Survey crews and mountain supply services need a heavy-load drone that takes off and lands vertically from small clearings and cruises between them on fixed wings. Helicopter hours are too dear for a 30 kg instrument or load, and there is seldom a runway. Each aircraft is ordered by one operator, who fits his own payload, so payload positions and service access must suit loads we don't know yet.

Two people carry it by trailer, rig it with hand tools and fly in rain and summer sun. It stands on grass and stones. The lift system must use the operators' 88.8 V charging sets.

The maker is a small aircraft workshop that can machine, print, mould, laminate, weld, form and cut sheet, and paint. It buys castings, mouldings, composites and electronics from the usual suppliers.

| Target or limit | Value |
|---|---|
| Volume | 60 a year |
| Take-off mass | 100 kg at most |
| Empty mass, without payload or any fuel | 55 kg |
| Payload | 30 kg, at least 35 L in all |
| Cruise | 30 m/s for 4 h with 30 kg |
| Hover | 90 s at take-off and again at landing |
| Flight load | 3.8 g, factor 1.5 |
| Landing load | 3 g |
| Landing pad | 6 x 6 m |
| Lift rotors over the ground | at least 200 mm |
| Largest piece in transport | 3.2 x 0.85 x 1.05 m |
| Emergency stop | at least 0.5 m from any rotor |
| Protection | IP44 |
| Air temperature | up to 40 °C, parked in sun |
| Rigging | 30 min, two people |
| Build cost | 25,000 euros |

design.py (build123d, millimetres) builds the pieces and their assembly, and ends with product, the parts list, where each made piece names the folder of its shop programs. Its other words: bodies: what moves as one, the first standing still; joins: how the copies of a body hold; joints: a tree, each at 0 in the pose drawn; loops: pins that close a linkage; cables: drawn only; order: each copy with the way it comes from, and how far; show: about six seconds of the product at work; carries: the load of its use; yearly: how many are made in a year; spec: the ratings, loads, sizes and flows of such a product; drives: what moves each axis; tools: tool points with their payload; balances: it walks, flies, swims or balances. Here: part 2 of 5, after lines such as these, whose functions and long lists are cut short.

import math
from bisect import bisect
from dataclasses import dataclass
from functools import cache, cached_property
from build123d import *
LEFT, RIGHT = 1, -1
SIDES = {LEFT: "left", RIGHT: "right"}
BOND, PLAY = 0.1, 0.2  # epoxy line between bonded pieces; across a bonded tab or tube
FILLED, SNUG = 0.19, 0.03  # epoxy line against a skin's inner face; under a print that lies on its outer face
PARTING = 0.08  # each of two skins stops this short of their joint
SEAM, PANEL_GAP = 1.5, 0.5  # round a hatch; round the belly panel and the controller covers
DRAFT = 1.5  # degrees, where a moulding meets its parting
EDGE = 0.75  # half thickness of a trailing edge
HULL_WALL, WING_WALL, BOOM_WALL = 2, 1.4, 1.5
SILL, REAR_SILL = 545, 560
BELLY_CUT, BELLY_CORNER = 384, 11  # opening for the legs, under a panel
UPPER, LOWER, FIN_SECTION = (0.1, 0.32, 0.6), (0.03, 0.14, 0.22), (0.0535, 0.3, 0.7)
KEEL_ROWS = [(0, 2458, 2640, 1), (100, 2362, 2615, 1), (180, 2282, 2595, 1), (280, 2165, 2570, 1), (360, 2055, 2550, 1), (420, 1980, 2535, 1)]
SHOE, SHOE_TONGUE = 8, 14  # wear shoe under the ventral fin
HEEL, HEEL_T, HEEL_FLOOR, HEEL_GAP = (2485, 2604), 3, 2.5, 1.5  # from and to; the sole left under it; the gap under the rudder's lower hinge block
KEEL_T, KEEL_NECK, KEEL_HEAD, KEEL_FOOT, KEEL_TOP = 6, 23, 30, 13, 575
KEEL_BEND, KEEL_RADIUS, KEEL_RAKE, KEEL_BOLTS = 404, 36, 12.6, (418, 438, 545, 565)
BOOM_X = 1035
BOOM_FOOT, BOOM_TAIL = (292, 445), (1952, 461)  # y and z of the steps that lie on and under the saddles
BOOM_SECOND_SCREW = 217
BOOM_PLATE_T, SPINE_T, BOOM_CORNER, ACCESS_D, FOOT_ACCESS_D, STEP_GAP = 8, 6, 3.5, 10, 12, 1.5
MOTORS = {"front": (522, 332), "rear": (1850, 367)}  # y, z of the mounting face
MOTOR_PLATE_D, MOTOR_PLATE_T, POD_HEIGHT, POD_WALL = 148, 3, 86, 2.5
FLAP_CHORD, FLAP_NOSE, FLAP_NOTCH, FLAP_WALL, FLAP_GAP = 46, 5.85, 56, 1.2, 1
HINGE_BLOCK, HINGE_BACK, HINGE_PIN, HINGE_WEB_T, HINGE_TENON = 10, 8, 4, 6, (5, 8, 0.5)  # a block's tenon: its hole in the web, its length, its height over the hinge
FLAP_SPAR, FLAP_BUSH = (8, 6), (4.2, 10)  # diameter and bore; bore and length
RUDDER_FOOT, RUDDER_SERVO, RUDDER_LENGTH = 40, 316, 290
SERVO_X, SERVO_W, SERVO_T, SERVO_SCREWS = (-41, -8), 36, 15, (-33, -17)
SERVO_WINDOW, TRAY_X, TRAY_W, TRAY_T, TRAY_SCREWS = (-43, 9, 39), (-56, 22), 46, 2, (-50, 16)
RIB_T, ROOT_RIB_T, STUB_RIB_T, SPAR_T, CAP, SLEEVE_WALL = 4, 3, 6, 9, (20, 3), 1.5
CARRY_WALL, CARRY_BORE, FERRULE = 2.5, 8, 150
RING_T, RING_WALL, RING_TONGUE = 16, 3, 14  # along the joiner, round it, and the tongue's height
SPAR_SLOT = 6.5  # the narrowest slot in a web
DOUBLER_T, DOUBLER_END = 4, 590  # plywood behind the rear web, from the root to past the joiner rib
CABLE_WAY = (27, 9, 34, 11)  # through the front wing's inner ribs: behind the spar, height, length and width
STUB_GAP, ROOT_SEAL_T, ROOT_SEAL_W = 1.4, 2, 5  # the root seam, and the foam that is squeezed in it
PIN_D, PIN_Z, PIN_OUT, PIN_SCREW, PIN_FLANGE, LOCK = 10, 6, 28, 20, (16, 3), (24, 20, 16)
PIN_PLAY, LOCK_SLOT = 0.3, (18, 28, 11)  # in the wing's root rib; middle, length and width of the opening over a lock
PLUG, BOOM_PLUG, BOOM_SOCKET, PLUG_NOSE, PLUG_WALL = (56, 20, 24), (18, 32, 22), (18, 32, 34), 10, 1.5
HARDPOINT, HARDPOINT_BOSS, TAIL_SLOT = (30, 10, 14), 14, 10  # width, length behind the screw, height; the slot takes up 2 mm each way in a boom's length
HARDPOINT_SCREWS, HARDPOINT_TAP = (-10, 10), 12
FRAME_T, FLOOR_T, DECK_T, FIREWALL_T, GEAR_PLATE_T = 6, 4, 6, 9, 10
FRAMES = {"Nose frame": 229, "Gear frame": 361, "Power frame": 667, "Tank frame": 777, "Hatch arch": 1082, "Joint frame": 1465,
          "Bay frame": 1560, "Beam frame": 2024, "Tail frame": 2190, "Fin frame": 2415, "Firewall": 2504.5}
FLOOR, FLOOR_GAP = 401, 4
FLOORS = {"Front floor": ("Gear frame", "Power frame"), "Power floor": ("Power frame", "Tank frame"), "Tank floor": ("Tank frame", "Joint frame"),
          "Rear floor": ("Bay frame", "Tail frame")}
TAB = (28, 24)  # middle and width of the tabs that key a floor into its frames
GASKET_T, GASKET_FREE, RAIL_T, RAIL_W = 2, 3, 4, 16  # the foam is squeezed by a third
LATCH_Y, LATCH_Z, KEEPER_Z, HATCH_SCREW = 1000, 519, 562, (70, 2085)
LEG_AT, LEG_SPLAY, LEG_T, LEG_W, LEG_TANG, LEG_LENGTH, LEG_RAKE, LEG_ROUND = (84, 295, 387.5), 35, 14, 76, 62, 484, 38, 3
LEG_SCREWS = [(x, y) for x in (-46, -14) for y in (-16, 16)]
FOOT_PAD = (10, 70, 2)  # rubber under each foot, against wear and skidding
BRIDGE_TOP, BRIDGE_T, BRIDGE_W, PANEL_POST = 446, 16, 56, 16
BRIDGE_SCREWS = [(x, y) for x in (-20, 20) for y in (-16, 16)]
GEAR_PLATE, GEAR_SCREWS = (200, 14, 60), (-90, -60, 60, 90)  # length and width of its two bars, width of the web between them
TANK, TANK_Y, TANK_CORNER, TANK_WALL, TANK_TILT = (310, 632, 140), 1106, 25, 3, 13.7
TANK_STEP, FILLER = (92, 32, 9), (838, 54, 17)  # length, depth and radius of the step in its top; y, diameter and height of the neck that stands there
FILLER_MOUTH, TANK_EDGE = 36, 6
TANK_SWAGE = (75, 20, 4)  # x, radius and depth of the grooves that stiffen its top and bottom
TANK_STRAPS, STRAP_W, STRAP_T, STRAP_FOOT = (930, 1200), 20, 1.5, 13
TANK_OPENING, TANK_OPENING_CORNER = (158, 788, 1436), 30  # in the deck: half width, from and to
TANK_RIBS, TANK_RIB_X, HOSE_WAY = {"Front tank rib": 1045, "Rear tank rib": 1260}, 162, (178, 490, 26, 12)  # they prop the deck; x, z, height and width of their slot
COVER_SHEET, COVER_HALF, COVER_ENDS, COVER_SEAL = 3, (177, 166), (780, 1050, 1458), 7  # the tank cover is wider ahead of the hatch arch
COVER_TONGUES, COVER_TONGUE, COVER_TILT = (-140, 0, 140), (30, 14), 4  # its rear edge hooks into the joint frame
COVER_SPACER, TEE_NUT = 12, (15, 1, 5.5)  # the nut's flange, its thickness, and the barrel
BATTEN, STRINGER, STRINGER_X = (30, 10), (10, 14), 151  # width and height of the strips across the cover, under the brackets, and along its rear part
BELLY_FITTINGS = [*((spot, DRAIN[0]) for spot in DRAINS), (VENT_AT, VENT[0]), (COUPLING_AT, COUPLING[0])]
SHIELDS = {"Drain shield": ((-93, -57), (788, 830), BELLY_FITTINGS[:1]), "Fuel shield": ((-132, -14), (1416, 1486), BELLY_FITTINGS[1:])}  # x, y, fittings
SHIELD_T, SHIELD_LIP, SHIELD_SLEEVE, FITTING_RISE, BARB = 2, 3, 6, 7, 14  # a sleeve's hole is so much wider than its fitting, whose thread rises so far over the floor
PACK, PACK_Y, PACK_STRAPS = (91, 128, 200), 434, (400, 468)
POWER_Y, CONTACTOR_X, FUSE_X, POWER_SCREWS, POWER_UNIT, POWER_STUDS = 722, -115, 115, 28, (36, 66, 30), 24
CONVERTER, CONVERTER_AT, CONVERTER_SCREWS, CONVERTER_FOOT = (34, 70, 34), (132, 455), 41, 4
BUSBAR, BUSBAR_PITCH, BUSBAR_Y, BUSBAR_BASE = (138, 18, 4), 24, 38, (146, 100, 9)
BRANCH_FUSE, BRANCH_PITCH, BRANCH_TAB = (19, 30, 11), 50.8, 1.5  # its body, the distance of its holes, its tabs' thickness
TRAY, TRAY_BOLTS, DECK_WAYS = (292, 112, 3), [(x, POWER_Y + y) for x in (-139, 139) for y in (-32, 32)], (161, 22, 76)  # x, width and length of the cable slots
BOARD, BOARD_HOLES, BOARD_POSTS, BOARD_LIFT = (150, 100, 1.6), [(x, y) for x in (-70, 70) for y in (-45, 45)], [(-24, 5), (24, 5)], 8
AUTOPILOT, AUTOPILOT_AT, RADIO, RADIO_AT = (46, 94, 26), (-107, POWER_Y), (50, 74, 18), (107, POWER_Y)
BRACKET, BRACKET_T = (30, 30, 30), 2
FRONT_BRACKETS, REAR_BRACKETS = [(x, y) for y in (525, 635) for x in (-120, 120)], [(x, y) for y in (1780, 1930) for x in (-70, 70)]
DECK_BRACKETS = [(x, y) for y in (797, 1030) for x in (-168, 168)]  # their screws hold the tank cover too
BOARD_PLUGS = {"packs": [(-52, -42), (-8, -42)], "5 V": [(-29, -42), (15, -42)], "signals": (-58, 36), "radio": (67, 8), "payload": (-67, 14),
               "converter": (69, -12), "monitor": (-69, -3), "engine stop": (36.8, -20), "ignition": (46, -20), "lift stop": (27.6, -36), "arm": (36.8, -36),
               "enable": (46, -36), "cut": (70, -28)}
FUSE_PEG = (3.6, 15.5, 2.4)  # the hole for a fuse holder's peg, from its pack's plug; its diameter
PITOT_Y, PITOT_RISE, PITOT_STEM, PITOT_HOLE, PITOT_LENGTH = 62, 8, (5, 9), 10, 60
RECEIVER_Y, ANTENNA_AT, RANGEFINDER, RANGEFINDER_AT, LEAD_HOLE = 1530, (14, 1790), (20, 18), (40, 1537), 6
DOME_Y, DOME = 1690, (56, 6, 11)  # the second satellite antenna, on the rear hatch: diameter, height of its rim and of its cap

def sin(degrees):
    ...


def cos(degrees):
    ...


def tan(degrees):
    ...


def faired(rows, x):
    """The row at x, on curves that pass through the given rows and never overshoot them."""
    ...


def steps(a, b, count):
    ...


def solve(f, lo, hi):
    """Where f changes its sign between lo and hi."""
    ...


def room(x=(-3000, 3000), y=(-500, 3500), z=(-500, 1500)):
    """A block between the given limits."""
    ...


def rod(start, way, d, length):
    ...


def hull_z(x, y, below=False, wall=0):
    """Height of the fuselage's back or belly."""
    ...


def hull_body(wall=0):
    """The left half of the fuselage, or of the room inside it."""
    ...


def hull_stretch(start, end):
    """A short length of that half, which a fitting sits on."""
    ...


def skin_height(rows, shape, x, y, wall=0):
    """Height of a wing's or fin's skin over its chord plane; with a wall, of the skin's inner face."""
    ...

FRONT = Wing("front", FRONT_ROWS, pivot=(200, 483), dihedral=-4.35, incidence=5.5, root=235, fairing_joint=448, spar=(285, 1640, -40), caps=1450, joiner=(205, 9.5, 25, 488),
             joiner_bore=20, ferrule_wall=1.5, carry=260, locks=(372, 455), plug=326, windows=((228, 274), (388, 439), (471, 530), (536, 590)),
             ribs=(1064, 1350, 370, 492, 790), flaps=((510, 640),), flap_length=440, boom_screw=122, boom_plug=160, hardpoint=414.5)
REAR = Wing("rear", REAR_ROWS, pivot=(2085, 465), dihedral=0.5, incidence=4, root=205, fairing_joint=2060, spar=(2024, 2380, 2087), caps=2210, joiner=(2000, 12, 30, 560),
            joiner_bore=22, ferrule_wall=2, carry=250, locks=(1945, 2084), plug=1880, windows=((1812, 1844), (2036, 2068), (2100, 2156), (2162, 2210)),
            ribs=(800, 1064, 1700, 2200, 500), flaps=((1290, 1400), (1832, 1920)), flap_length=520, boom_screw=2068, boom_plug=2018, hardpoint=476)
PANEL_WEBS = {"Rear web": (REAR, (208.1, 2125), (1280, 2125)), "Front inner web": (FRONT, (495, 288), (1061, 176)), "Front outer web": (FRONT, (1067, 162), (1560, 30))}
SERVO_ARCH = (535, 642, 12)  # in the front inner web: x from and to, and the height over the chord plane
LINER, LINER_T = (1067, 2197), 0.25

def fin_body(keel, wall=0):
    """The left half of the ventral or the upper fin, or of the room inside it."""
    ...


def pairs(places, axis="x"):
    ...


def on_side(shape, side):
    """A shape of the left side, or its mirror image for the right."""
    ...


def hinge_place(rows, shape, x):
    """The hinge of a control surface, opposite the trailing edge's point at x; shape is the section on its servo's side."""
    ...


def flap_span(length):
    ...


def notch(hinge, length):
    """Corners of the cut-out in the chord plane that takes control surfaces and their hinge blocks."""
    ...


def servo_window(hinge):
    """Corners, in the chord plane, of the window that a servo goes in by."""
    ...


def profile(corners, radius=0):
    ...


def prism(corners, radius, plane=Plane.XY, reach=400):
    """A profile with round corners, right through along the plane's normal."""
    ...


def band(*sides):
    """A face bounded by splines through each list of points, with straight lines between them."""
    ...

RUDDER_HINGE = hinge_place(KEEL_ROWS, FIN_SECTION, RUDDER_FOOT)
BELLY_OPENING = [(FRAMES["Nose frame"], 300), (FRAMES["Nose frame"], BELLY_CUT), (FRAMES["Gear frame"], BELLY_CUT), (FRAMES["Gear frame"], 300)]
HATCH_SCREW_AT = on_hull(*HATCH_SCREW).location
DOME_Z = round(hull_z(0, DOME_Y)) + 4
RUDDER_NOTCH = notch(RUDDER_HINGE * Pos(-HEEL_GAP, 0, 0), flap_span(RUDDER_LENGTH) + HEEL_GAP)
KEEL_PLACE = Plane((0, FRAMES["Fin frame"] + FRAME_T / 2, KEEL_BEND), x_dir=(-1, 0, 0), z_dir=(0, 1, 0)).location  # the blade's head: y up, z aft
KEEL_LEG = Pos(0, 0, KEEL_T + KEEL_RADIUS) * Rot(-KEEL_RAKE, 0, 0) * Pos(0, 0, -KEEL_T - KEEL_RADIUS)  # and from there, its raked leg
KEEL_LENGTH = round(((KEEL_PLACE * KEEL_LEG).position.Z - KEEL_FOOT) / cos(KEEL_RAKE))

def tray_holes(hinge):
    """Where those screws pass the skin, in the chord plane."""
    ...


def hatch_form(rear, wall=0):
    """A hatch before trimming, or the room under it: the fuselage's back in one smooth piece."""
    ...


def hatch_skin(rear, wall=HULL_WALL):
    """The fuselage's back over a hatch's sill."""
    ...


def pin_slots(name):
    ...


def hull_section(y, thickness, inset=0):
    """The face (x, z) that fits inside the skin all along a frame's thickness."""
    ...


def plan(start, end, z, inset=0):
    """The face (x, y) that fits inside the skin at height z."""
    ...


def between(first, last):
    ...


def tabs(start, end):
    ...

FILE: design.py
POWER_BOLTS = [(x + s * POWER_SCREWS, POWER_Y) for x in (CONTACTOR_X, FUSE_X) for s in (-1, 1)]
STRAP_BOLTS = [(s * (PACK[0] + STRAP_FOOT), y) for y in PACK_STRAPS for s in SIDES]
CONVERTER_BOLTS = [(CONVERTER_AT[0], CONVERTER_AT[1] + s * CONVERTER_SCREWS) for s in (-1, 1)]
FLOOR_BOLTS = {"Power floor": POWER_BOLTS, "Rear floor": REAR_BRACKETS, "Front floor": FRONT_BRACKETS + STRAP_BOLTS + CONVERTER_BOLTS}
TANK_Z = FLOOR + STRAP_T


def make_floor(name):
    """Its lower edge rests on the skin, and epoxy fills the wedge above. The short power floor hangs between its frames, and lets water pass at its sides."""
    start, end = between(*FLOORS[name])
    with BuildPart() as floor:
        with BuildSketch():
            add([plan(start, end, FLOOR - FLOOR_T, FLOOR_GAP if name == "Power floor" else -BOND), *tabs(start, end)])
            for spot, d in [(spot, 4.5) for spot in FLOOR_BOLTS[name]] if name in FLOOR_BOLTS else [(spot, d + PLAY) for spot, d in BELLY_FITTINGS]:
                with Locations(spot):
                    Circle(d / 2, mode=Mode.SUBTRACT)
            if name == "Rear floor":
                with Locations(*[(s * TAB[0], FRAMES["Beam frame"]) for s in SIDES]):
                    Rectangle(TAB[1] + PLAY, FRAME_T + PLAY, mode=Mode.SUBTRACT)
                for y, width, length in ((1660, 200, 140), (1875, 90, 200), (2107, 140, 110)):
                    with Locations((0, y)):
                        RectangleRounded(width, length, 25, mode=Mode.SUBTRACT)
            if name == "Front floor":
                with Locations((0, 580)):
                    RectangleRounded(170, 110, 25, mode=Mode.SUBTRACT)
        extrude(amount=FLOOR_T / 2, both=True)
    return floor.part


def tank_opening(grown=0):
    half, start, end = TANK_OPENING
    return profile([(s * (half + grown), y) for s, y in ((-1, start - grown), (1, start - grown), (1, end + grown), (-1, end + grown))], TANK_OPENING_CORNER + grown)


def make_deck():
    """Sills of the main hatch, and the ledge that the tank cover lies on."""
    (start, _), (front, back) = between("Nose frame", "Gear frame"), between("Power frame", "Tank frame")
    slots = pin_slots("Main")
    with BuildPart() as deck:
        with BuildSketch():
            add(plan(start - 26, FRAMES["Joint frame"] - FRAME_T / 2, SILL, FILLED - BOND))
            add(plan(start, front - 16, SILL, 26), mode=Mode.SUBTRACT)
            add(slots, mode=Mode.SUBTRACT)
            with Locations((0, POWER_Y)):
                RectangleRounded(TRAY[0] - 44, back - front - 4, 12, mode=Mode.SUBTRACT)
                with GridLocations(2 * DECK_WAYS[0], 0, 2, 1):
                    RectangleRounded(*DECK_WAYS[1:], 8, mode=Mode.SUBTRACT)
            add(tank_opening(), mode=Mode.SUBTRACT)
            with Locations(*TRAY_BOLTS):
                Circle(2.25, mode=Mode.SUBTRACT)
            with Locations(*DECK_BRACKETS):
                Circle(TEE_NUT[2] / 2, mode=Mode.SUBTRACT)
        extrude(amount=DECK_T / 2, both=True)
    return deck.part


def make_tank_rib(name):
    """Stands on the shell beside the tank, under the deck's ledge."""
    x, z, high, wide = HOSE_WAY
    with BuildPart() as rib:
        with BuildSketch():
            add(hull_section(TANK_RIBS[name], RIB_T))
            add(profile([(TANK_RIB_X, FLOOR), (300, FLOOR), (300, SILL - DECK_T), (TANK_RIB_X, SILL - DECK_T)]), mode=Mode.INTERSECT)
            with Locations((x, z)):
                SlotOverall(high, wide, rotation=90, mode=Mode.SUBTRACT)
        extrude(amount=RIB_T / 2, both=True)
    return rib.part


def make_tank_cover():
    """The payload bay's floor. It hooks into the joint frame, and swings down onto its seal and four spacers."""
    (wide, narrow), (start, step, end), (width, reach) = COVER_HALF, COVER_ENDS, COVER_TONGUE
    half = [(wide, start), (wide, step - 6), (narrow, step + 6), (narrow, end)]
    with BuildPart() as cover:
        with BuildSketch():
            add(profile(half + [(-x, y) for x, y in half[::-1]], 4))
            with Locations(*[(x, end) for x in COVER_TONGUES]):
                RectangleRounded(width, 2 * reach, 4)
            with Locations(*DECK_BRACKETS):
                Circle(2.25, mode=Mode.SUBTRACT)
        extrude(amount=COVER_SHEET / 2, both=True)
    return cover.part


def make_cover_gasket():
    with BuildPart() as gasket:
        with BuildSketch():
            add(tank_opening(COVER_SEAL))
            with Locations(*DECK_BRACKETS):
                Circle(COVER_SPACER / 2 + 3)
            add(tank_opening(), mode=Mode.SUBTRACT)
            with Locations(*DECK_BRACKETS):
                Circle((COVER_SPACER + PLAY) / 2, mode=Mode.SUBTRACT)
        extrude(amount=GASKET_FREE / 2, both=True)
    return gasket.part


BATTEN_HOLES = [(x, 0) for x, _ in DECK_BRACKETS[:2]]


def make_cover_batten():
    with BuildPart() as batten:
        Box(2 * COVER_HALF[0], *BATTEN)
        with Locations(*BATTEN_HOLES):
            Hole(2.25)
    return batten.part


STRINGER_ENDS = (DECK_BRACKETS[-1][1] + BATTEN[0] / 2, COVER_ENDS[2] - 2)


def make_cover_stringer():
    """Keeps the cover down on its seal where no screw can be reached."""
    with BuildPart() as stringer:
        Box(STRINGER_ENDS[1] - STRINGER_ENDS[0], *STRINGER)
    return stringer.part


def make_cover_beam():
    with BuildPart() as beam:
        Box(2 * STRINGER_X - STRINGER[0], *BATTEN)
    return beam.part


def fitting_seat(spot, d):
    """Height of the level face under a shield that a fitting's flange bears on."""
    return math.floor(hull_z(abs(spot[0]) - d / 2 - SHIELD_SLEEVE, spot[1], below=True) - SHIELD_T - 1)


def make_shield(name):
    """A doubler under the belly, with a drip lip round it and a sleeve up to the tank's floor for each fitting."""
    (x0, x1), (y0, y1), fittings = SHIELDS[name]
    outline = lambda inset: prism([(x0 + inset, y0 + inset), (x1 - inset, y0 + inset), (x1 - inset, y1 - inset), (x0 + inset, y1 - inset)], 14 - inset, reach=FLOOR)
    belly = lambda depth: Pos(0, 0, -depth) * on_side(hull_stretch(y0 - 5, y1 + 5), RIGHT)
    with BuildPart() as shield:
        add(outline(0) & belly(SHIELD_T + SHIELD_LIP))
        add(outline(SHIELD_T) - belly(SHIELD_T), mode=Mode.SUBTRACT)
        add([rod((*spot, fitting_seat(spot, d)), (0, 0, 1), d + 2 * SHIELD_SLEEVE, 20) for spot, d in fittings])
        add(belly(BOND), mode=Mode.SUBTRACT)
        add([rod((*spot, fitting_seat(spot, d)), (0, 0, 1), d + SHIELD_SLEEVE - PLAY, FLOOR - FLOOR_T - fitting_seat(spot, d)) for spot, d in fittings])
        add([rod((*spot, 300), (0, 0, 1), d + PLAY, 100) for spot, d in fittings], mode=Mode.SUBTRACT)
    return shield.part


def make_rear_sill():
    (start, end), slots = between("Bay frame", "Tail frame"), pin_slots("Rear")
    with BuildPart() as sill:
        with BuildSketch():
            add(plan(start, end, REAR_SILL))
            add(plan(start + 25, HATCH_SCREW[1] - 20, REAR_SILL, 24), mode=Mode.SUBTRACT)
            add(slots, mode=Mode.SUBTRACT)
            with Locations((0, HATCH_SCREW[1] + 52)):
                RectangleRounded(136, 60, 15, mode=Mode.SUBTRACT)
        extrude(amount=DECK_T / 2, both=True)
    return sill.part


def make_hatch_bridge():
    """Two posts with inserts for the rear hatch's screws"""
    with BuildPart() as bridge:
        with Locations(*pairs([HATCH_SCREW_AT * Pos(0, 0, -HULL_WALL - BOND)])):
            Cylinder(6, 70, align=(Align.CENTER, Align.CENTER, Align.MAX))
            Hole(2.5, 9)
        add(room(z=(REAR_SILL, 700)), mode=Mode.INTERSECT)
        add(Pos(0, 0, -BOND / 2) * hatch_skin(True), mode=Mode.SUBTRACT)
        add(room((-58, 58), (HATCH_SCREW[1] - 14, HATCH_SCREW[1] + 10), (REAR_SILL, REAR_SILL + 4)))
    return bridge.part


def gear_screws():
    """On the gear plate's two ends, z pointing out of it."""
    return [Pos(x, y, 0) * Rot(turn, 0, 0) for y, turn in zip(between("Nose frame", "Gear frame"), (90, -90)) for x in GEAR_SCREWS]


def make_gear_plate(tapped=True):
    (start, end), (length, bar, web) = between("Nose frame", "Gear frame"), GEAR_PLATE
    with BuildPart() as plate:
        with BuildSketch() as outline:
            with Locations((0, (start + end) / 2)):
                Rectangle(web, end - start)
                with GridLocations(0, end - start - bar, 1, 2):
                    Rectangle(length, bar)
            fillet(outline.vertices().filter_by_position(Axis.X, -web, web), 5)
            with Locations(*[(x, LEG_AT[1] + y) for x, y in BRIDGE_SCREWS]):
                Circle(3.3, mode=Mode.SUBTRACT)
        extrude(amount=GEAR_PLATE_T / 2, both=True)
        if tapped:
            with Locations(*gear_screws()):
                Hole(2.5, bar + 1)
    return plate.part


LEG_PLACE = Pos(*LEG_AT) * Rot(0, 90 - LEG_SPLAY, 0)  # x down the leg, z out of its outer face
LEG_SOLE = (LEG_AT[2] - FOOT_PAD[2]) / cos(LEG_SPLAY)  # how far down the leg the middle of its sole lies
FOOT_PAD_AT = Pos(0, 0, -FOOT_PAD[2] / 2) * Pos((LEG_PLACE * Pos(LEG_SOLE, LEG_RAKE * LEG_SOLE / LEG_LENGTH, 0)).position)


def bridge_outline():
    """Corners (x, z) of the hardpoint between the legs, with the radius at each."""
    flank = lambda along, depth: (lambda p: (p.X, p.Z))((LEG_PLACE * Pos(along, 0, -LEG_T / 2 - depth)).position)
    up_to = lambda z, depth: (flank(0, depth)[0] - (z - flank(0, depth)[1]) * tan(LEG_SPLAY), z)
    half = [(*up_to(BRIDGE_TOP, 0), 3), (*flank(-3, 0), 1), (*flank(-3, BRIDGE_T), 1), (*up_to(BRIDGE_TOP - BRIDGE_T, BRIDGE_T), 8)]
    return half + [(-x, z, r) for x, z, r in half[::-1]]


def make_gear_bridge():
    with BuildPart() as bridge:
        with BuildSketch(Plane.XZ) as section:
            add(profile([(x, z) for x, z, _ in bridge_outline()]))
            for x, z, r in bridge_outline():
                fillet(section.vertices().sort_by_distance((x, z, 0))[0], r)
        extrude(amount=BRIDGE_W / 2, both=True)
        with Locations(*[(x, y, BRIDGE_TOP) for x, y in BRIDGE_SCREWS]):
            Hole(3, BRIDGE_T + 2)
        with Locations(*pairs([Pos(0, -LEG_AT[1], 0) * LEG_PLACE * Pos(x, y, -LEG_T / 2) for x, y in LEG_SCREWS])):
            Hole(3, BRIDGE_T + 2)
    return bridge.part


def leg_outline():
    w = LEG_W / 2
    return profile([(-LEG_TANG, -w), (0, -w), (LEG_LENGTH, LEG_RAKE - w), (LEG_LENGTH, LEG_RAKE + w), (0, w), (-LEG_TANG, w)], 6)


def make_leg(side):
    """A flat blade, whose foot is bevelled to stand level."""
    with BuildPart() as leg:
        with BuildSketch():
            add(leg_outline())
        extrude(amount=LEG_T / 2, both=True)
        fillet([e for face in leg.faces().filter_by(Plane.XY) for e in face.edges()], LEG_ROUND)
        with Locations(*[(x, y, LEG_T / 2) for x, y in LEG_SCREWS]):
            Hole(3.3)
        split(bisect_by=Plane(LEG_PLACE.inverse()).offset(FOOT_PAD[2]))
        if side == RIGHT:
            mirror(about=Plane.XY, mode=Mode.REPLACE)
    return leg.part


def make_belly_panel():
    """Closes the belly round the legs and comes out with them; its seam drains the hull"""
    start, end, top = BELLY_OPENING[0][0] + PANEL_GAP, BELLY_OPENING[2][0] - PANEL_GAP, BELLY_CUT - PANEL_GAP
    foot = hull_z(0, LEG_AT[1], below=True) + HULL_WALL / 2
    with BuildPart() as panel:
        add(hull_body())
        add(hull_body(HULL_WALL), mode=Mode.SUBTRACT)
        add(prism([(start, 300), (start, top), (end, top), (end, 300)], BELLY_CORNER, Plane.YZ), mode=Mode.INTERSECT)
        with Locations(LEG_PLACE * Pos(20, 1, 0)):
            Box(80, LEG_W + 6, LEG_T + 1.5, mode=Mode.SUBTRACT)
        mirror(about=Plane.YZ)
        add(rod((0, LEG_AT[1], foot), (0, 0, 1), PANEL_POST, BRIDGE_TOP - BRIDGE_T - BOND - foot))
    return panel.part


def keel_blade_faces():
    """The blade's head and its leg, each flat, with the bend's end at y = 0. The leg's edges lie on the fin's skins."""
    neck, head, top = KEEL_NECK / 2, KEEL_HEAD / 2, KEEL_TOP - KEEL_BEND
    half = [(neck, 0), (head, 8), (head, KEEL_BOLTS[1] - KEEL_BEND + 8), (9, top)]
    corners = lambda s: [(KEEL_PLACE * KEEL_LEG * Pos(0, -s, z)).position for z in (0, KEEL_T)]
    edge = [(min(skin_height(KEEL_ROWS, FIN_SECTION, p.Z, p.Y, WING_WALL + FILLED) for p in corners(s)), -s) for s in steps(15, KEEL_LENGTH, 14)]
    leg = band(edge, [(-x, y) for x, y in edge[::-1]], [(-neck, -10), (-neck, 0)], [(neck, 0), (neck, -10)])
    return profile(half + [(-x, y) for x, y in half[::-1]]).cut(*(Pos(0, z - KEEL_BEND) * Circle(2.65) for z in KEEL_BOLTS)).face(), leg


def make_keel_blade():
    head, leg = keel_blade_faces()
    with BuildPart() as blade:
        extrude(head, KEEL_T, dir=(0, 0, 1))
        with BuildSketch(Plane.XZ):
            Rectangle(KEEL_NECK, KEEL_T, align=(Align.CENTER, Align.MIN))
        revolve(axis=Axis((0, 0, KEEL_T + KEEL_RADIUS), (-1, 0, 0)), revolution_arc=KEEL_RAKE)
        add(KEEL_LEG * Solid.extrude(leg, (0, 0, KEEL_T)))
    return blade.part


def heel_top(y):
    """Height of the shoe's tongue and of its bar. They rise along the rudder's notch, whose web stands on them."""
    (z1, y1), (z0, y0) = RUDDER_NOTCH[:2]
    return max(SHOE + SHOE_TONGUE, z0 + (z1 - z0) * (y - y0) / (y1 - y0) + BOND)


def heel_outline(start, end, floor):
    """Corners (y, z) under that line."""
    rise = solve(lambda y: heel_top(y) - heel_top(start) - 0.001, start, end)
    return [(start, floor), (end, floor), (end, heel_top(end)), (rise, heel_top(start)), (start, heel_top(start))]


def blade_foot(half):
    return KEEL_PLACE * KEEL_LEG * room((-half, half), (-KEEL_LENGTH - SNUG, 0), (-BOND, KEEL_T + BOND))


def make_keel_heel():
    """Notched for the blade's foot."""
    with BuildPart() as heel:
        with BuildSketch():
            add(profile(heel_outline(*HEEL, HEEL_FLOOR)))
        extrude(amount=HEEL_T / 2, both=True)
        add(rib_place(0).inverse() * blade_foot(HEEL_T), mode=Mode.SUBTRACT)
    return heel.part


def make_keel_shoe():
    """The wear shoe that the ventral fin stands on. Its tongue fills the heel, and has slots for the bar and the blade's foot."""
    with BuildPart() as shoe:
        add(fin_body(True) & room(z=(0, SHOE)))
        add(fin_body(True, WING_WALL + PLAY) & room(x=(0, 50)) & prism(heel_outline(2400, HEEL[1] + 13, 1), 0, Plane.YZ))
        mirror(about=Plane.YZ)
        add([blade_foot(10), room((-HEEL_T / 2 - BOND, HEEL_T / 2 + BOND), (HEEL[0] - BOND, HEEL[1] + BOND), (HEEL_FLOOR - SNUG, 50))], mode=Mode.SUBTRACT)
    return shoe.part


def carry_middle(wing):
    """Where the axes of a wing pair's joiners meet."""
    y, z = wing.joiner[:2]
    return wing.point(solve(lambda x: wing.point(x, y, z).X, -10, 10), y, z)


def carry_bore(wing):
    """The floor of the block's left bore, with z pointing out of it."""
    return Pos(-carry_middle(wing)) * wing.place * Pos(CARRY_BORE, *wing.joiner[:2]) * Rot(0, 90, 0)


def make_carry_block(wing):
    """Joins a wing pair's sleeves. Its two arms follow the dihedral, and its back lies on a frame."""
    half, back = wing.joiner[2] / 2 + SLEEVE_WALL + CARRY_WALL, FRAMES["Nose frame" if wing is FRONT else "Beam frame"] - FRAME_T / 2 - carry_middle(wing).Y
    along, up = Vector(cos(wing.dihedral), sin(wing.dihedral)), Vector(-sin(wing.dihedral), cos(wing.dihedral))
    arm = [(0, -half / up.Y), *(tuple(along * wing.carry / 2 + up * s * half)[:2] for s in (-1, 1)), (0, half / up.Y)]
    with BuildPart() as block:
        with BuildSketch(Plane.XZ.offset(half)) as outline:
            add(profile(arm + [(-x, z) for x, z in arm[2:0:-1]]))
            fillet([v for v in outline.vertices() if abs(v.X) > 1], 1)
        extrude(amount=-half - back)
        with Locations(*pairs([carry_bore(wing)])):
            Cylinder((wing.joiner[2] + 2 * SLEEVE_WALL + PLAY) / 2, wing.carry, align=(Align.CENTER, Align.CENTER, Align.MIN), mode=Mode.SUBTRACT)
    return block.part


NECK_TOP = TANK[2] - TANK_STEP[1] + FILLER[2]


def make_tank():
    with BuildPart() as tank:
        for inset, mode in ((0, Mode.ADD), (TANK_WALL, Mode.SUBTRACT)):
            add(tank_form(inset), mode=mode)
        with Locations((0, FILLER[0] - TANK_Y, NECK_TOP)):
            Hole(FILLER_MOUTH / 2, 2 * TANK_WALL)
    return tank.part


def tank_form(inset=0):
    """The tank's outside or inside. Its walls lean in from the parting at half height."""
    (y, d, high), (length, drop, corner) = FILLER, TANK_STEP
    wall, ledge = length - TANK[1] / 2 + inset, TANK[2] - drop - inset
    with BuildPart() as form:
        with BuildSketch(Plane.XY.offset(TANK[2] / 2)):
            RectangleRounded(TANK[0] - 2 * inset, TANK[1] - 2 * inset, TANK_CORNER + 10 - inset)
        extrude(amount=TANK[2] / 2 - inset, both=True, taper=DRAFT)
        fillet([e for face in form.faces().filter_by(Plane.XY) for e in face.edges()], TANK_CORNER - inset)
        add(prism([(-TANK[1], ledge), (wall, ledge), (wall + 4 * drop * tan(15), ledge + 4 * drop), (-TANK[1], ledge + 4 * drop)], corner + inset, Plane.YZ), mode=Mode.SUBTRACT)
        fillet(form.edges(Select.NEW).sort_by(Axis.Y)[0], TANK_EDGE - inset)  # it runs on round the step
        x, radius, depth = TANK_SWAGE
        add([rod((s * x, -TANK[1], z), (0, 1, 0), 2 * (radius + inset), 2 * TANK[1]) for s in SIDES for z in (depth - radius, TANK[2] + radius - depth)], mode=Mode.SUBTRACT)
        with BuildSketch(Plane.XY.offset(TANK[2] - drop - 10)):
            with Locations((0, y - TANK_Y)):
                Circle(d / 2 - inset)
        extrude(amount=high + 10 - inset, taper=DRAFT)
        fillet([e for face in form.faces().filter_by(Plane.XY) for wire in face.inner_wires() for e in wire.edges()], 4 + inset)
        fillet(form.faces().filter_by(Plane.XY).sort_by_distance((0, y - TANK_Y, NECK_TOP))[0].edges(), TANK_EDGE - inset)
    return form.part

def make_pitot_mast():
    """The streamlined fitting on the nose, slotted in front for the probe."""
    z = hull_z(0, PITOT_Y)
    with BuildPart() as mast:
        with BuildSketch(Plane.XY.offset(z - 22)):
            with Locations((0, PITOT_Y)):
                Ellipse(12, 26)
        with BuildSketch(Plane.XY.offset(z + 15)):
            with Locations((0, PITOT_Y + 2)):
                Ellipse(6, 13)
        loft()
        add([Pos(0, 0, BOND) * on_side(hull_body(), side) for side in SIDES], mode=Mode.SUBTRACT)
        half, back = (PITOT_STEM[0] + PLAY) / 2, PITOT_Y + PITOT_STEM[1] / 2 + BOND
        add([rod((0, back, z + PITOT_RISE), (0, -1, 0), 2 * half, 50), room((-half, half), (0, back), (0, z + PITOT_RISE))], mode=Mode.SUBTRACT)
    return mast.part


RECEIVER_Z = round(hull_z(0, RECEIVER_Y)) + 6


def make_receiver_base():
    with BuildPart() as base:
        with BuildSketch(Plane.XY.offset(RECEIVER_Z)):
            with Locations((0, RECEIVER_Y)):
                RectangleRounded(52, 64, 14)
                Circle(LEAD_HOLE / 2, mode=Mode.SUBTRACT)
        extrude(amount=-16)
        add([Pos(0, 0, BOND) * on_side(hull_stretch(RECEIVER_Y - 40, RECEIVER_Y + 40), side) for side in SIDES], mode=Mode.SUBTRACT)
    return base.part


def make_dome_base():
    with BuildPart() as base:
        with BuildSketch(Plane((0, DOME_Y, DOME_Z))):
            Circle(DOME[0] / 2 - 1)
            Circle(LEAD_HOLE / 2, mode=Mode.SUBTRACT)
        extrude(amount=-12)
        add(Pos(0, 0, BOND) * hatch_form(True), mode=Mode.SUBTRACT)
    return base.part


BUSBAR_STUDS = [(k * BUSBAR_PITCH, y) for y in (-BUSBAR_Y, BUSBAR_Y, BRANCH_PITCH - BUSBAR_Y) for k in (-1.5, -0.5, 0.5, 1.5)]  # plus, minus, the fuses' outlets
BUSBAR_SCREWS = [(k * BUSBAR_PITCH, y) for y in (-BUSBAR_Y, BUSBAR_Y) for k in (-2.5, 2.5)]
BOLT_HEAD = (10, 4)  # of an M6 stud: across flats, height


def stud_seat(y):
    """Height over the base's underside at which a stud's head bears: under a busbar, or under a fuse's tab."""
    return BUSBAR_BASE[2] + BUSBAR[2] * (abs(y) != BUSBAR_Y)


def make_busbar_base():
    """Keeps the studs' heads from turning. Each joint is clamped between a steel head and a nut, with no plastic in it."""
    length, width, high = BUSBAR_BASE
    with BuildPart() as base:
        with BuildSketch():
            RectangleRounded(length, width, 5)
            with Locations((0, BRANCH_PITCH / 2 - BUSBAR_Y)):
                RectangleRounded(length - 20, BRANCH_FUSE[1] + 2, 5, mode=Mode.SUBTRACT)
        extrude(amount=high)
        with Locations((0, BUSBAR_Y - 13, high)):
            Box(BUSBAR[0], 3, 22, align=(Align.CENTER, Align.CENTER, Align.MIN))
        with Locations(*[(x, y, high) for x, y in BUSBAR_STUDS[8:]]):
            Cylinder(8.5, BUSBAR[2], align=(Align.CENTER, Align.CENTER, Align.MIN))
        with BuildSketch(*[Plane((x, y, stud_seat(y))) for x, y in BUSBAR_STUDS]):
            RegularPolygon(BOLT_HEAD[0] / 2 + PLAY, 6, major_radius=False)
        extrude(amount=-BOLT_HEAD[1] - BOND, mode=Mode.SUBTRACT)
        with Locations(*[(x, y, high) for x, y in BUSBAR_SCREWS]):
            Hole(3)
    return base.part


def make_busbar():
    with BuildPart() as bar:
        with BuildSketch():
            RectangleRounded(*BUSBAR[:2], 3)
            with GridLocations(BUSBAR_PITCH, 0, 4, 1):
                Circle(3.3, mode=Mode.SUBTRACT)
            with Locations(*[(x, 0) for x, _ in BUSBAR_SCREWS[:2]]):
                Circle(2.75, mode=Mode.SUBTRACT)
        extrude(amount=BUSBAR[2] / 2, both=True)
    return bar.part


def make_board():
    with BuildPart() as board:
        with BuildSketch():
            RectangleRounded(*BOARD[:2], 3)
            with Locations(*BOARD_HOLES):
                Circle(1.6, mode=Mode.SUBTRACT)
            with Locations(*BOARD_PLUGS["packs"]), Locations(FUSE_PEG[:2]):
                Circle(FUSE_PEG[2] / 2, mode=Mode.SUBTRACT)
        extrude(amount=BOARD[2])
    return board.part


def make_board_tray():
    """The lid of the power bay, which carries the distribution board, the autopilot and the radio."""
    with BuildPart() as tray:
        with BuildSketch():
            RectangleRounded(*TRAY[:2], 8)
            with Locations(*[(x, y - POWER_Y) for x, y in TRAY_BOLTS]):
                Circle(2.25, mode=Mode.SUBTRACT)
        extrude(amount=TRAY[2])
        with Locations(*BOARD_HOLES, *BOARD_POSTS):
            Cylinder(4, BOARD_LIFT, align=(Align.CENTER, Align.CENTER, Align.MIN))
        with Locations(*[(x, y, BOARD_LIFT) for x, y in BOARD_HOLES]):
            Hole(2, 5.5)
    return tray.part


def make_damper_pad():
    with BuildPart() as pad:
        with BuildSketch():
            RectangleRounded(*AUTOPILOT[:2], 4)
        extrude(amount=3, both=True)
    return pad.part


def angle_section(heel, foot, high):
    """Of an angle bent from sheet: its heel at x = heel, its foot toward -x."""
    t = BRACKET_T
    with BuildSketch() as section:
        add(profile([(heel - foot, 0), (heel, 0), (heel, high), (heel - t, high), (heel - t, t), (heel - foot, t)]))
        fillet(section.vertices().sort_by_distance((heel, 0, 0))[0], 2 * t)
        fillet(section.vertices().sort_by_distance((heel - t, t, 0))[0], t)
    return section.sketch.face()


def make_payload_bracket():
    width, foot, high = BRACKET
    with BuildPart() as bracket:
        with BuildSketch(Plane.XZ):
            add(angle_section(foot - 10, foot, high))
        extrude(amount=width / 2, both=True)
        add([rod((0, 0, -1), (0, 0, 1), 4.5, 5), rod((0, 0, high - 10), (1, 0, 0), 6.6, foot)], mode=Mode.SUBTRACT)
    return bracket.part


# ---------------------------------------------------------------- wings

def hinges(wing):
    """For each control surface: the hinge at its inner end, and at its horn."""
    return [(hinge_place(wing.rows, LOWER, start), hinge_place(wing.rows, LOWER, horn)) for start, horn in wing.flaps]


def wing_notch(wing):
    return notch(hinges(wing)[0][0], len(wing.flaps) * flap_span(wing.flap_length))


def under_boom(wing, y, up):
    """Where the upright line through the boom's middle at y meets a skin, in the wing's frame."""
    at = lambda z: wing.own((BOOM_X, y, z))
    return at(solve(lambda z: at(z).Z - wing.height(up, at(z).X, at(z).Y), 380, 520))


def skin_windows(wing, up):
    """Round holes in a wing's skin: x, y and diameter."""
    screw = tuple(under_boom(wing, wing.boom_screw, up))[:2]
    holes = [] if up > 0 else [(*spot, 2.5) for _, horn in hinges(wing) for spot in tray_holes(horn)]
    if (up > 0) == (wing is FRONT):
        return [*holes, (*screw, HARDPOINT_BOSS + 1)]
    return [*holes, (*screw, 14)] if up > 0 else holes


def skin_slots(wing, up):
    """The openings over the root locks and for the boom's socket: corners, and their radius."""
    around = lambda x, y, a, b: [(x + i * a / 2, y + j * b / 2) for i, j in ((-1, -1), (1, -1), (1, 1), (-1, 1))]
    slots = [(around(wing.root + LOCK_SLOT[0], y, *LOCK_SLOT[1:]), 5) for y in wing.locks if up > 0]
    socket = around(*tuple(under_boom(wing, wing.boom_plug, up))[:2], BOOM_SOCKET[0] + 2, BOOM_SOCKET[1] + 2)
    return slots + [(socket, 3.5)] * ((up > 0) == (wing is FRONT))


@cache
def left_skin(wing, up):
    holes = [rod((x, y, -100), (0, 0, 1), d, 200) for x, y, d in skin_windows(wing, up)]
    slots = [prism(corners, radius) for corners, radius in skin_slots(wing, up)]
    windows = [prism(servo_window(horn), 2) for _, horn in hinges(wing) if up < 0]
    with BuildPart() as skin:
        add(wing.body(up) & room(x=(wing.root, 3000), z=sorted((up * PARTING, up * 100))))
        add(wing.body(up, WING_WALL), mode=Mode.SUBTRACT)
        add([prism(wing_notch(wing), 1.5), *holes, *slots, *windows], mode=Mode.SUBTRACT)
    return skin.part


def make_wing_skin(wing, up, side):
    with BuildPart() as skin:
        add(left_skin(wing, up))
        if side == RIGHT:
            mirror(about=Plane.YZ, mode=Mode.REPLACE)
    return skin.part


def web_edges(inner, place, thickness, stations):
    """The upper and lower edge of a flat piece that stands between two skins. inner(up, x, y) is a skin's inner face."""
    plane = Plane(place)

    def meets(up, s, face):
        t = 0
        for _ in range(4):
            p = plane.origin + plane.x_dir * s + plane.y_dir * t + plane.z_dir * face
            t += (inner(up, p.X, p.Y) - p.Z) / plane.y_dir.Z
        return t
    return [[(s, up * min(up * meets(up, s, face) for face in (-thickness / 2, thickness / 2))) for s in stations] for up in (1, -1)]


def web(wing, place, thickness, stations, wall=WING_WALL + BOND):
    upper, lower = web_edges(lambda up, x, y: wing.height(up, x, y, wall), place, thickness, stations)
    return band(upper, lower[::-1])


def rib_place(x):
    return Plane((x, 0, 0), x_dir=(0, 1, 0), z_dir=(1, 0, 0)).location


def rib_stations(wing, x, thickness, start=None, end=None):
    """From the nose, or from start, to where the trailing edge gets too thin, or to end."""
    nose, tail, _ = faired(wing.rows, x + thickness / 2)
    deep = lambda y: wing.height(1, x + thickness / 2, y, WING_WALL) - wing.height(-1, x + thickness / 2, y, WING_WALL)
    start, end = start or nose + 5, end or solve(lambda y: deep(y) - 5, (nose + tail) / 2, tail)
    return [start + (end - start) * (k / 14) ** 1.7 for k in range(15)]


def stub_rib_x(wing):
    return wing.root - STUB_GAP - STUB_RIB_T / 2


def make_root_rib(wing, stub=False):
    """The rib on the wing's side of the root seam, or on the fuselage's."""
    thickness, (y, z, d, _) = STUB_RIB_T if stub else ROOT_RIB_T, wing.joiner
    x = stub_rib_x(wing) if stub else wing.root + thickness / 2
    with BuildPart() as rib:
        with BuildSketch():
            add(web(wing, rib_place(x), thickness, rib_stations(wing, x, thickness), WING_WALL + (FILLED if stub else BOND)))
            with Locations((y, z)):
                Circle((d + 2 * SLEEVE_WALL * stub + PLAY) / 2, mode=Mode.SUBTRACT)
            with Locations(*[(lock, PIN_Z) for lock in wing.locks]):
                Circle((PIN_D + (BOND if stub else PIN_PLAY)) / 2, mode=Mode.SUBTRACT)
            with Locations((wing.plug, PIN_Z + 4)):
                RectangleRounded(PLUG[0] + PLAY, PLUG[1] + PLAY, 3, mode=Mode.SUBTRACT)
            for ends in wing.windows[:3] if stub else wing.windows:
                add(profile([(s, round(wing.height(up, x, s, WING_WALL + 5 + 3 * stub))) for up in (-1, 1) for s in ends[::-up]], 3), mode=Mode.SUBTRACT)
        extrude(amount=thickness / 2, both=True)
    return rib.part


def make_root_seal(wing):
    """A foam band on the fuselage's root rib and skins, at its free thickness."""
    (nose, tail, _), place = faired(wing.rows, wing.root), rib_place(wing.root)
    stations = lambda start, end: [start + (end - start) * (k / 20) ** 2 for k in range(21)]
    with BuildPart() as seal:
        with BuildSketch():
            add(web(wing, place, 0, stations(nose + 0.6, tail - 1), 0))
            add(web(wing, place, 0, stations(nose + 3 * ROOT_SEAL_W, max(wing.locks) + 100), ROOT_SEAL_W), mode=Mode.SUBTRACT)
        extrude(amount=ROOT_SEAL_T / 2, both=True)
    return seal.part


def spar_y(wing, x):
    y, end_x, end_y = wing.spar
    return y + (end_y - y) * (x - wing.root - ROOT_RIB_T) / (end_x - wing.root - ROOT_RIB_T)


def spar_place(wing):
    """x along the spar from the root rib, y up, z forward."""
    start = Vector(wing.root + ROOT_RIB_T, wing.spar[0], 0)
    along = Vector(*wing.spar[1:], 0) - start
    return Plane(start, x_dir=along, z_dir=along.cross(Vector(0, 0, 1))).location


def spar_station(wing, x):
    return (x - wing.root - ROOT_RIB_T) / Plane(spar_place(wing)).x_dir.X


def behind_spar(wing, x, width):
    """y at which a rib at x clears something of that width on the spar's line."""
    return max(spar_y(wing, x + s * RIB_T / 2) for s in (-1, 1)) + width / 2 / Plane(spar_place(wing)).x_dir.X


def cap_edges(wing, depth=0, stations=None):
    """The upper and the lower cap along the spar, at a depth under the faces that lie on the skins."""
    start, end = 2.5, spar_station(wing, wing.caps)
    edges = web_edges(lambda up, x, y: wing.height(up, x, y, WING_WALL + BOND), spar_place(wing), CAP[0], stations or [start + (end - start) * (k / 24) ** 1.6 for k in range(25)])
    return [[(s, t - up * depth) for s, t in edge] for up, edge in zip((1, -1), edges)]


def make_spar_cap(wing, up):
    """A straight strip, sprung to the skin's line."""
    outer, inner = (cap_edges(wing, depth)[up < 0] for depth in (0, CAP[1]))
    with BuildPart() as cap:
        with BuildSketch():
            add(band(outer, inner[::-1]))
        extrude(amount=CAP[0] / 2, both=True)
    return cap.part


def ring_x(wing):
    """The middles of the root block and of the joiner rib."""
    return wing.root + ROOT_RIB_T + RING_T / 2, wing.joiner[3] - RING_T / 2 - 3


def spar_holes(wing):
    """Along the spar: lightening holes, through which the servo leads pass too."""
    ends = (round(spar_station(wing, x)) for x in (wing.joiner[3] + 80, wing.caps - 30))
    stations = [s for s in range(*ends, 60) if all(abs(s - spar_station(wing, x)) > room for x, room in ((BOOM_X, 70), *((x, 30) for x in wing.ribs)))]
    holes = [(s, round((a + b) / 2, 1), min(round(0.5 * (a - b)), math.floor(a - b - 7.6))) for (s, a), (_, b) in zip(*cap_edges(wing, CAP[1], stations))]
    return [(s, t, max(d, SPAR_SLOT)) for s, t, d in holes if d >= 5]


def rib_tabs(wing):
    """The height of each rib's tab. The front wing's outer ribs meet its swept spar at a slant, and are keyed through the web."""
    stations = {x: [spar_station(wing, x)] for x in wing.ribs if wing is FRONT and x > wing.joiner[3] + 80}
    return {x: round(sum(edge[0][1] for edge in cap_edges(wing, 0, at)) / 2, 1) for x, at in stations.items()}


def make_spar(wing):
    """The web. Beyond the caps it reaches both skins."""
    plane, (upper, lower) = Plane(spar_place(wing)), cap_edges(wing, CAP[1] + BOND / 2)
    tip = web_edges(lambda up, x, y: wing.height(up, x, y, WING_WALL + BOND), spar_place(wing), SPAR_T, steps(upper[-1][0] + 1, spar_station(wing, wing.spar[1]), 4))
    with BuildPart() as spar:
        with BuildSketch():
            add(band(upper, tip[0], tip[1][::-1], lower[::-1]))
            tongues = [(x, wing.joiner[1], RING_T, RING_TONGUE + PLAY) for x in ring_x(wing)]
            for x, t, width, high in [*tongues, *((x, t, RIB_T, SPAR_SLOT) for x, t in rib_tabs(wing).items())]:
                with Locations((spar_station(wing, x), t)):
                    Rectangle((width + SPAR_T * abs(plane.x_dir.Y)) / plane.x_dir.X + PLAY, high, mode=Mode.SUBTRACT)
            for s, t, d in spar_holes(wing):
                with Locations((s, t)):
                    SlotOverall(30, d, mode=Mode.SUBTRACT)
            with Locations(*[tuple(((wing.place * spar_place(wing)).inverse() * screw).position)[:2] for screw in hardpoint_screws(wing)]):
                Circle(2.25, mode=Mode.SUBTRACT)
        extrude(amount=SPAR_T / 2, both=True)
    return spar.part


DOUBLER_PLACE = spar_place(REAR) * Pos(0, 0, -(SPAR_T + BOND + DOUBLER_T) / 2)


def doubled(wing, x):
    """How far the doubler stands behind the web at x."""
    return (DOUBLER_T + BOND / 2) * (wing is REAR and x < DOUBLER_END)


def make_spar_doubler():
    """Bonded to the rear web and both its caps, where the joiner's two rings prise them."""
    plane, (upper, lower) = Plane(DOUBLER_PLACE), cap_edges(REAR, CAP[1] + BOND / 2)
    with BuildPart() as doubler:
        with BuildSketch():
            add(band(upper, lower[::-1]))
            Rectangle(spar_station(REAR, DOUBLER_END), 100, align=(Align.MIN, Align.CENTER), mode=Mode.INTERSECT)
            with Locations(*[((x - plane.origin.X) / plane.x_dir.X, REAR.joiner[1]) for x in ring_x(REAR)]):
                Rectangle((RING_T + DOUBLER_T * plane.x_dir.Y) / plane.x_dir.X + PLAY, RING_TONGUE + PLAY, mode=Mode.SUBTRACT)
        extrude(amount=DOUBLER_T / 2, both=True)
    return doubler.part


def make_ring(wing, outer):
    """The root block or the joiner rib: a ring that is bonded on the joiner, with a tongue through the spar's web. z is the joiner's axis."""
    (y, _, d, _), x = wing.joiner, ring_x(wing)[outer]
    reach = round(spar_y(wing, x) + SPAR_T / 2 + doubled(wing, x) + 2 - y)
    with BuildPart() as ring:
        with BuildSketch() as outline:
            Circle(d / 2 + RING_WALL)
            Rectangle(reach, RING_TONGUE, align=(Align.MIN, Align.CENTER))
            fillet(outline.vertices().filter_by_position(Axis.X, d / 2, d / 2 + RING_WALL - 0.5), 3.1)
            Circle((d + PLAY) / 2, mode=Mode.SUBTRACT)
        extrude(amount=RING_T / 2, both=True)
    return ring.part


def panel_place(name):
    """x along a panel web from its inner end, y up, z forward."""
    _, start, end = PANEL_WEBS[name]
    along = Vector(end) - Vector(start)
    return Plane(start, x_dir=along, z_dir=along.cross(Vector(0, 0, 1)))


def half_laps(name):
    """Where a panel web crosses ribs, and both are slotted halfway: by the rib's x, the station along the web, y, the joint's height and the slots' width."""
    (wing, start, end), along = PANEL_WEBS[name], panel_place(name).x_dir
    spots = {x: ((x - start[0]) / along.X, start[1] + (x - start[0]) * along.Y / along.X) for x in wing.ribs if start[0] < x < end[0]}
    return {x: (s, y, round(sum(wing.height(up, x, y, WING_WALL) for up in (1, -1)) / 2, 1), RIB_T * (1 + abs(along.Y)) / along.X + PLAY) for x, (s, y) in spots.items()}


def lined(wing, x):
    return wing is REAR and LINER[0] < x < LINER[1]


def make_tail_rib(wing, x):
    """From the spar to the trailing edge, or to the hinge web where a control surface lies behind."""
    inner_end, outer_end = wing_notch(wing)[1][0], wing_notch(wing)[2][0]
    end = faired(wing.rows, x + RIB_T / 2)[1] - FLAP_CHORD - HINGE_BACK - HINGE_WEB_T - (4 if wing is FRONT else 1) if inner_end - 10 < x < outer_end else None
    (upper, *_), (lower, *_) = cap_edges(wing, CAP[1] + 2 * PLAY, [spar_station(wing, x)])
    with BuildPart() as rib:
        with BuildSketch():
            add(web(wing, rib_place(x), RIB_T, rib_stations(wing, x, RIB_T, behind_spar(wing, x, SPAR_T) + doubled(wing, x) + BOND / 2, end), WING_WALL + BOND + (LINER_T + BOND) * lined(wing, x)))
            for (_, t), align in ((upper, Align.MIN), (lower, Align.MAX)):
                with Locations((behind_spar(wing, x, CAP[0]) + PLAY, t)):
                    Rectangle(CAP[0], 10, align=(Align.MAX, align), mode=Mode.SUBTRACT)
            if x in rib_tabs(wing):
                with Locations((spar_y(wing, x) + 1.5, rib_tabs(wing)[x])):
                    Rectangle(SPAR_T + 1, SPAR_SLOT - PLAY)
            if wing is FRONT and x < BOOM_X:
                with Locations((spar_y(wing, x) + CABLE_WAY[0], CABLE_WAY[1])):
                    SlotOverall(*CABLE_WAY[2:], mode=Mode.SUBTRACT)
            for _, y, z, width in [half_laps(name)[x] for name, (owner, *_) in PANEL_WEBS.items() if owner is wing and x in half_laps(name)]:
                with Locations((y, z)):
                    Rectangle(width, 40, align=(Align.CENTER, Align.MIN), mode=Mode.SUBTRACT)
        extrude(amount=RIB_T / 2, both=True)
    return rib.part


def make_panel_web(name):
    (wing, start, end), plane = PANEL_WEBS[name], panel_place(name)
    with BuildPart() as strip:
        with BuildSketch():
            add(web(wing, plane.location, RIB_T, steps(0, math.dist(start, end), 30)))
            for s, _, z, width in half_laps(name).values():
                with Locations((s, z + BOND)):
                    Rectangle(width, 40, align=(Align.CENTER, Align.MAX), mode=Mode.SUBTRACT)
            if wing is FRONT and start[0] < SERVO_ARCH[0]:
                first, last = ((x - start[0]) / plane.x_dir.X for x in SERVO_ARCH[:2])
                add(profile([(first, -20), (last, -20), (last, SERVO_ARCH[2]), (first, SERVO_ARCH[2])], 3), mode=Mode.SUBTRACT)
        extrude(amount=RIB_T / 2, both=True)
    return strip.part


def make_liner(up, side):
    """A flat sheet, sprung to the rear wing's skin. It is cut away for the rear web and round the servos."""
    (_, _, (web_x, web_y)), back = PANEL_WEBS["Rear web"], wing_notch(REAR)[1][1] - HINGE_WEB_T + 2 - 2 * PLAY

    def section(x):
        outer, inner = ([(x, y, REAR.height(up, x, y, WING_WALL + BOND) - up * depth) for y in steps(behind_spar(REAR, x, CAP[0]) + PLAY, back, 10)] for depth in (0, LINER_T))
        return Wire([Edge.make_spline(outer), Edge.make_line(outer[-1], inner[-1]), Edge.make_spline(inner[::-1]), Edge.make_line(inner[0], outer[0])])
    with BuildPart() as liner:
        add(Solid.make_loft([section(x) for x in steps(*LINER, 12)]))
        add(room((0, web_x + 1), (web_y - RIB_T / 2 - PLAY, 3000)), mode=Mode.SUBTRACT)
        for _, x in REAR.flaps * (up < 0):
            add(room((x + TRAY_X[0], x + TRAY_X[1]), (0, back - 16)), mode=Mode.SUBTRACT)
        if side == RIGHT:
            mirror(about=Plane.YZ, mode=Mode.REPLACE)
    return liner.part


def hinge_web(hinge, start, end, length, count):
    """The strip that so many control surfaces of that length hang on: its place, its length, and where their blocks' tenons enter it."""
    middle = (start + end) / 2
    tenons = [k * flap_span(length) + x - middle for k in range(count) for x in (HINGE_BLOCK / 2, flap_span(length) - HINGE_BLOCK / 2)]
    return hinge * Pos(middle, -HINGE_BACK - HINGE_WEB_T / 2, 0) * Rot(90, 0, 0), end - start, [(x, HINGE_TENON[2]) for x in tenons]


def wing_web(wing):
    return hinge_web(hinges(wing)[0][0], -5, len(wing.flaps) * flap_span(wing.flap_length) + 5, wing.flap_length, len(wing.flaps))


RUDDER_WEB = hinge_web(RUDDER_HINGE, -HEEL_GAP, flap_span(RUDDER_LENGTH) + 5, RUDDER_LENGTH, 1)


def bevelled_strip(inner, place, length, tenons):
    """A strip that is bevelled to both skins."""
    front, back = ([(up * min(up * t for _, t in edge), face) for up, edge in zip((1, -1), web_edges(inner, place * Pos(0, 0, face), 0, steps(-length / 2, length / 2, 10)))]
                   for face in (HINGE_WEB_T / 2, -HINGE_WEB_T / 2))
    with BuildPart() as strip:
        with BuildSketch(Plane.YZ):
            add(profile([*front, *back[::-1]]))
        extrude(amount=length / 2, both=True)
        with Locations(*tenons):
            Hole(HINGE_TENON[0] / 2)
    return strip.part


def make_hinge_web(wing):
    return bevelled_strip(lambda up, x, y: wing.height(up, x, y, WING_WALL + BOND), *wing_web(wing))


def make_rudder_web():
    return bevelled_strip(lambda up, x, y: up * skin_height(KEEL_ROWS, FIN_SECTION, x, y, WING_WALL + FILLED), *RUDDER_WEB)


def hardpoint_place(wing):
    """On the boom screw's axis, with -y toward the spar."""
    normal = Plane(wing.place * spar_place(wing)).z_dir
    return Plane((BOOM_X, wing.boom_screw, wing.hardpoint), x_dir=Vector(0, 0, 1).cross(normal), z_dir=(0, 0, 1)).location


def hardpoint_face(wing):
    """In the hardpoint's frame: its face on the spar, which leans with the wing, at half its height. z points into the spar."""
    spar = Plane(hardpoint_place(wing).inverse() * wing.place * spar_place(wing)).offset(-SPAR_T / 2 - SNUG)
    middle = Vector(0, 0, HARDPOINT[2] / 2)
    return Plane(middle - Vector(0, spar.to_local_coords(middle).Z / spar.z_dir.Y, 0), x_dir=(1, 0, 0), z_dir=spar.z_dir)


def hardpoint_boss(wing):
    return BOOM_FOOT[1] - wing.hardpoint - HARDPOINT[2] if wing is FRONT else wing.hardpoint - BOOM_TAIL[1]


def hardpoint_screws(wing):
    """On the spar's front face, z pointing forward."""
    return [hardpoint_place(wing) * hardpoint_face(wing).location * Pos(x, 0, SPAR_T + SNUG) for x in HARDPOINT_SCREWS]


def make_hardpoint(wing, blank=False):
    """Bonded and screwed to the spar. Its boss reaches through skin and saddle to the boom: up and tapped M6 in front, down and slotted at the rear."""
    (width, behind, high), face, boss = HARDPOINT, hardpoint_face(wing), hardpoint_boss(wing)
    reach = math.ceil(4 - face.origin.Y)
    with BuildPart() as block:
        with BuildSketch():
            with Locations((0, (behind - reach) / 2)):
                RectangleRounded(width, behind + reach, 3)
        extrude(amount=high)
        with BuildSketch(Plane.XY.offset(high if wing is FRONT else -boss)):
            Circle(HARDPOINT_BOSS / 2)
        extrude(amount=boss)
        with BuildSketch():
            Circle(3) if wing is FRONT else SlotOverall(TAIL_SLOT, 6.6, rotation=90)
        extrude(amount=50, both=True, mode=Mode.SUBTRACT)
        if not blank:
            split(bisect_by=face, keep=Keep.BOTTOM)
            add([rod(face.from_local_coords((x, 0, 0)), -face.z_dir, d, HARDPOINT_TAP + more) for x in HARDPOINT_SCREWS for d, more in ((4, 0), (3.3, 3))], mode=Mode.SUBTRACT)
    return block.part


def make_root_pin():
    """Bonded through the fuselage's root rib from inside; the lock screw goes into its cross hole. z = 0 is the seam."""
    (flange, thick), seat = PIN_FLANGE, -STUB_GAP - STUB_RIB_T
    with BuildPart() as pin:
        with BuildSketch(Plane.XZ):
            Polygon((0, seat - thick), (flange / 2, seat - thick), (flange / 2, seat), (PIN_D / 2 - 0.04, seat),
                    (PIN_D / 2 - 0.04, PIN_OUT - 1), (PIN_D / 2 - 1.04, PIN_OUT), (0, PIN_OUT), align=None)
        revolve(axis=Axis.Z)
        add(rod((0, -PIN_D, PIN_SCREW), (0, 1, 0), 4, 2 * PIN_D), mode=Mode.SUBTRACT)
    return pin.part


def make_lock_block():
    """Bonded behind the wing's root rib, whose hole guides the pin; its own bore is wider. z is the pin's axis, y points up."""
    length, width, high = LOCK
    with BuildPart() as block:
        with BuildSketch():
            RectangleRounded(width, high, 2)
            Circle(PIN_D / 2 + PIN_PLAY, mode=Mode.SUBTRACT)
        extrude(amount=length)
        chamfer(block.edges().filter_by(GeomType.CIRCLE).filter_by(lambda e: e.radius > 4).sort_by(Axis.Z)[0], 0.5)
        add(rod((0, 0, PIN_SCREW - ROOT_RIB_T), (0, 1, 0), 4.5, high), mode=Mode.SUBTRACT)
    return block.part


def flap_wedge(inset=0):
    """Corners (y, z) of a control surface behind its round nose: lower front, lower rear, upper rear, upper front."""
    rise = 2 * EDGE - FLAP_NOSE
    angle = solve(lambda a: FLAP_CHORD * sin(a) + rise * cos(a) - FLAP_NOSE, 0, 30)
    upper = lambda y: (FLAP_NOSE - inset - y * sin(angle)) / cos(angle)
    front, rear = (5.3, 33) if inset else (0, FLAP_CHORD)
    return [(front, inset - FLAP_NOSE), (rear, inset - FLAP_NOSE), (rear, upper(rear)), (y := front or FLAP_NOSE * sin(angle), upper(y))]


def flap_section():
    """The one section that all control surfaces are cut from"""
    wedge = flap_wedge()
    with BuildSketch() as section:
        with BuildLine():
            Polyline(*wedge)
            ThreePointArc(wedge[-1], (-FLAP_NOSE, 0), wedge[0])
        make_face()
        add(profile(flap_wedge(FLAP_WALL), 0.5), mode=Mode.SUBTRACT)
        Circle((FLAP_SPAR[0] + PLAY) / 2, mode=Mode.SUBTRACT)
    return section.sketch.face()


def make_flap(length):
    with BuildPart() as flap:
        with BuildSketch(Plane.YZ):
            add(flap_section())
        extrude(amount=length / 2, both=True)
    return flap.part


def make_hinge_block():
    _, lower_rear, upper_rear, upper_front = flap_wedge()
    with BuildPart() as block:
        with BuildSketch(Plane.YZ):
            Polygon((-HINGE_BACK, -FLAP_NOSE), lower_rear, upper_rear, upper_front, (-HINGE_BACK, FLAP_NOSE + 1.2), align=None)
            Circle(HINGE_PIN / 2 + 0.05, mode=Mode.SUBTRACT)
        extrude(amount=HINGE_BLOCK / 2, both=True)
        add(rod((0, -HINGE_BACK, HINGE_TENON[2]), (0, -1, 0), HINGE_TENON[0] - PLAY, HINGE_TENON[1]))
        chamfer(block.edges().sort_by(Axis.Y)[0], 0.5)
    return block.part


def make_servo_tray():
    """The cover that carries a servo. z = 0 lies on the skin."""
    with BuildPart() as tray:
        with BuildSketch():
            with Locations((sum(TRAY_X) / 2, 0)):
                RectangleRounded(TRAY_X[1] - TRAY_X[0], TRAY_W, 5)
            with Locations((-4, 0)):
                RectangleRounded(5, 26, 1, mode=Mode.SUBTRACT)
            with Locations(*[(u, 0) for u in (*TRAY_SCREWS, *SERVO_SCREWS)]):
                Circle(1.4, mode=Mode.SUBTRACT)
        extrude(amount=-TRAY_T)
    return tray.part


CLEAT = (10, 24, 9)


def make_cleat():
    """Bonded inside the skin for a tray's screw."""
    with BuildPart() as cleat:
        Box(*CLEAT)
        Hole(0.8)
    return cleat.part


# ---------------------------------------------------------------- booms

def boom_cuts():
    """What is routed off a boom's half, as corners (y, z): the two steps and the seats of the motor plates."""
    (foot_y, foot_z), (tail_y, tail_z), reach = BOOM_FOOT, BOOM_TAIL, MOTOR_PLATE_D / 2 + 2
    return [[(foot_y, 340), (foot_y, foot_z), (0, foot_z), (0, 340)], [(tail_y, 520), (tail_y, tail_z), (2160, tail_z), (2160, 520)],
            *([(y + reach, z - 25), (y + reach, z + MOTOR_PLATE_T), (y - reach, z + MOTOR_PLATE_T), (y - reach, z - 25)] for y, z in MOTORS.values())]


FOOT_SCREWS = (FRONT.boom_screw, BOOM_SECOND_SCREW)
BOOM_PLATES = (BOOM_FOOT[1] + BOOM_PLATE_T / 2, BOOM_TAIL[1] - BOOM_PLATE_T / 2)  # z of the foot and the tail plate
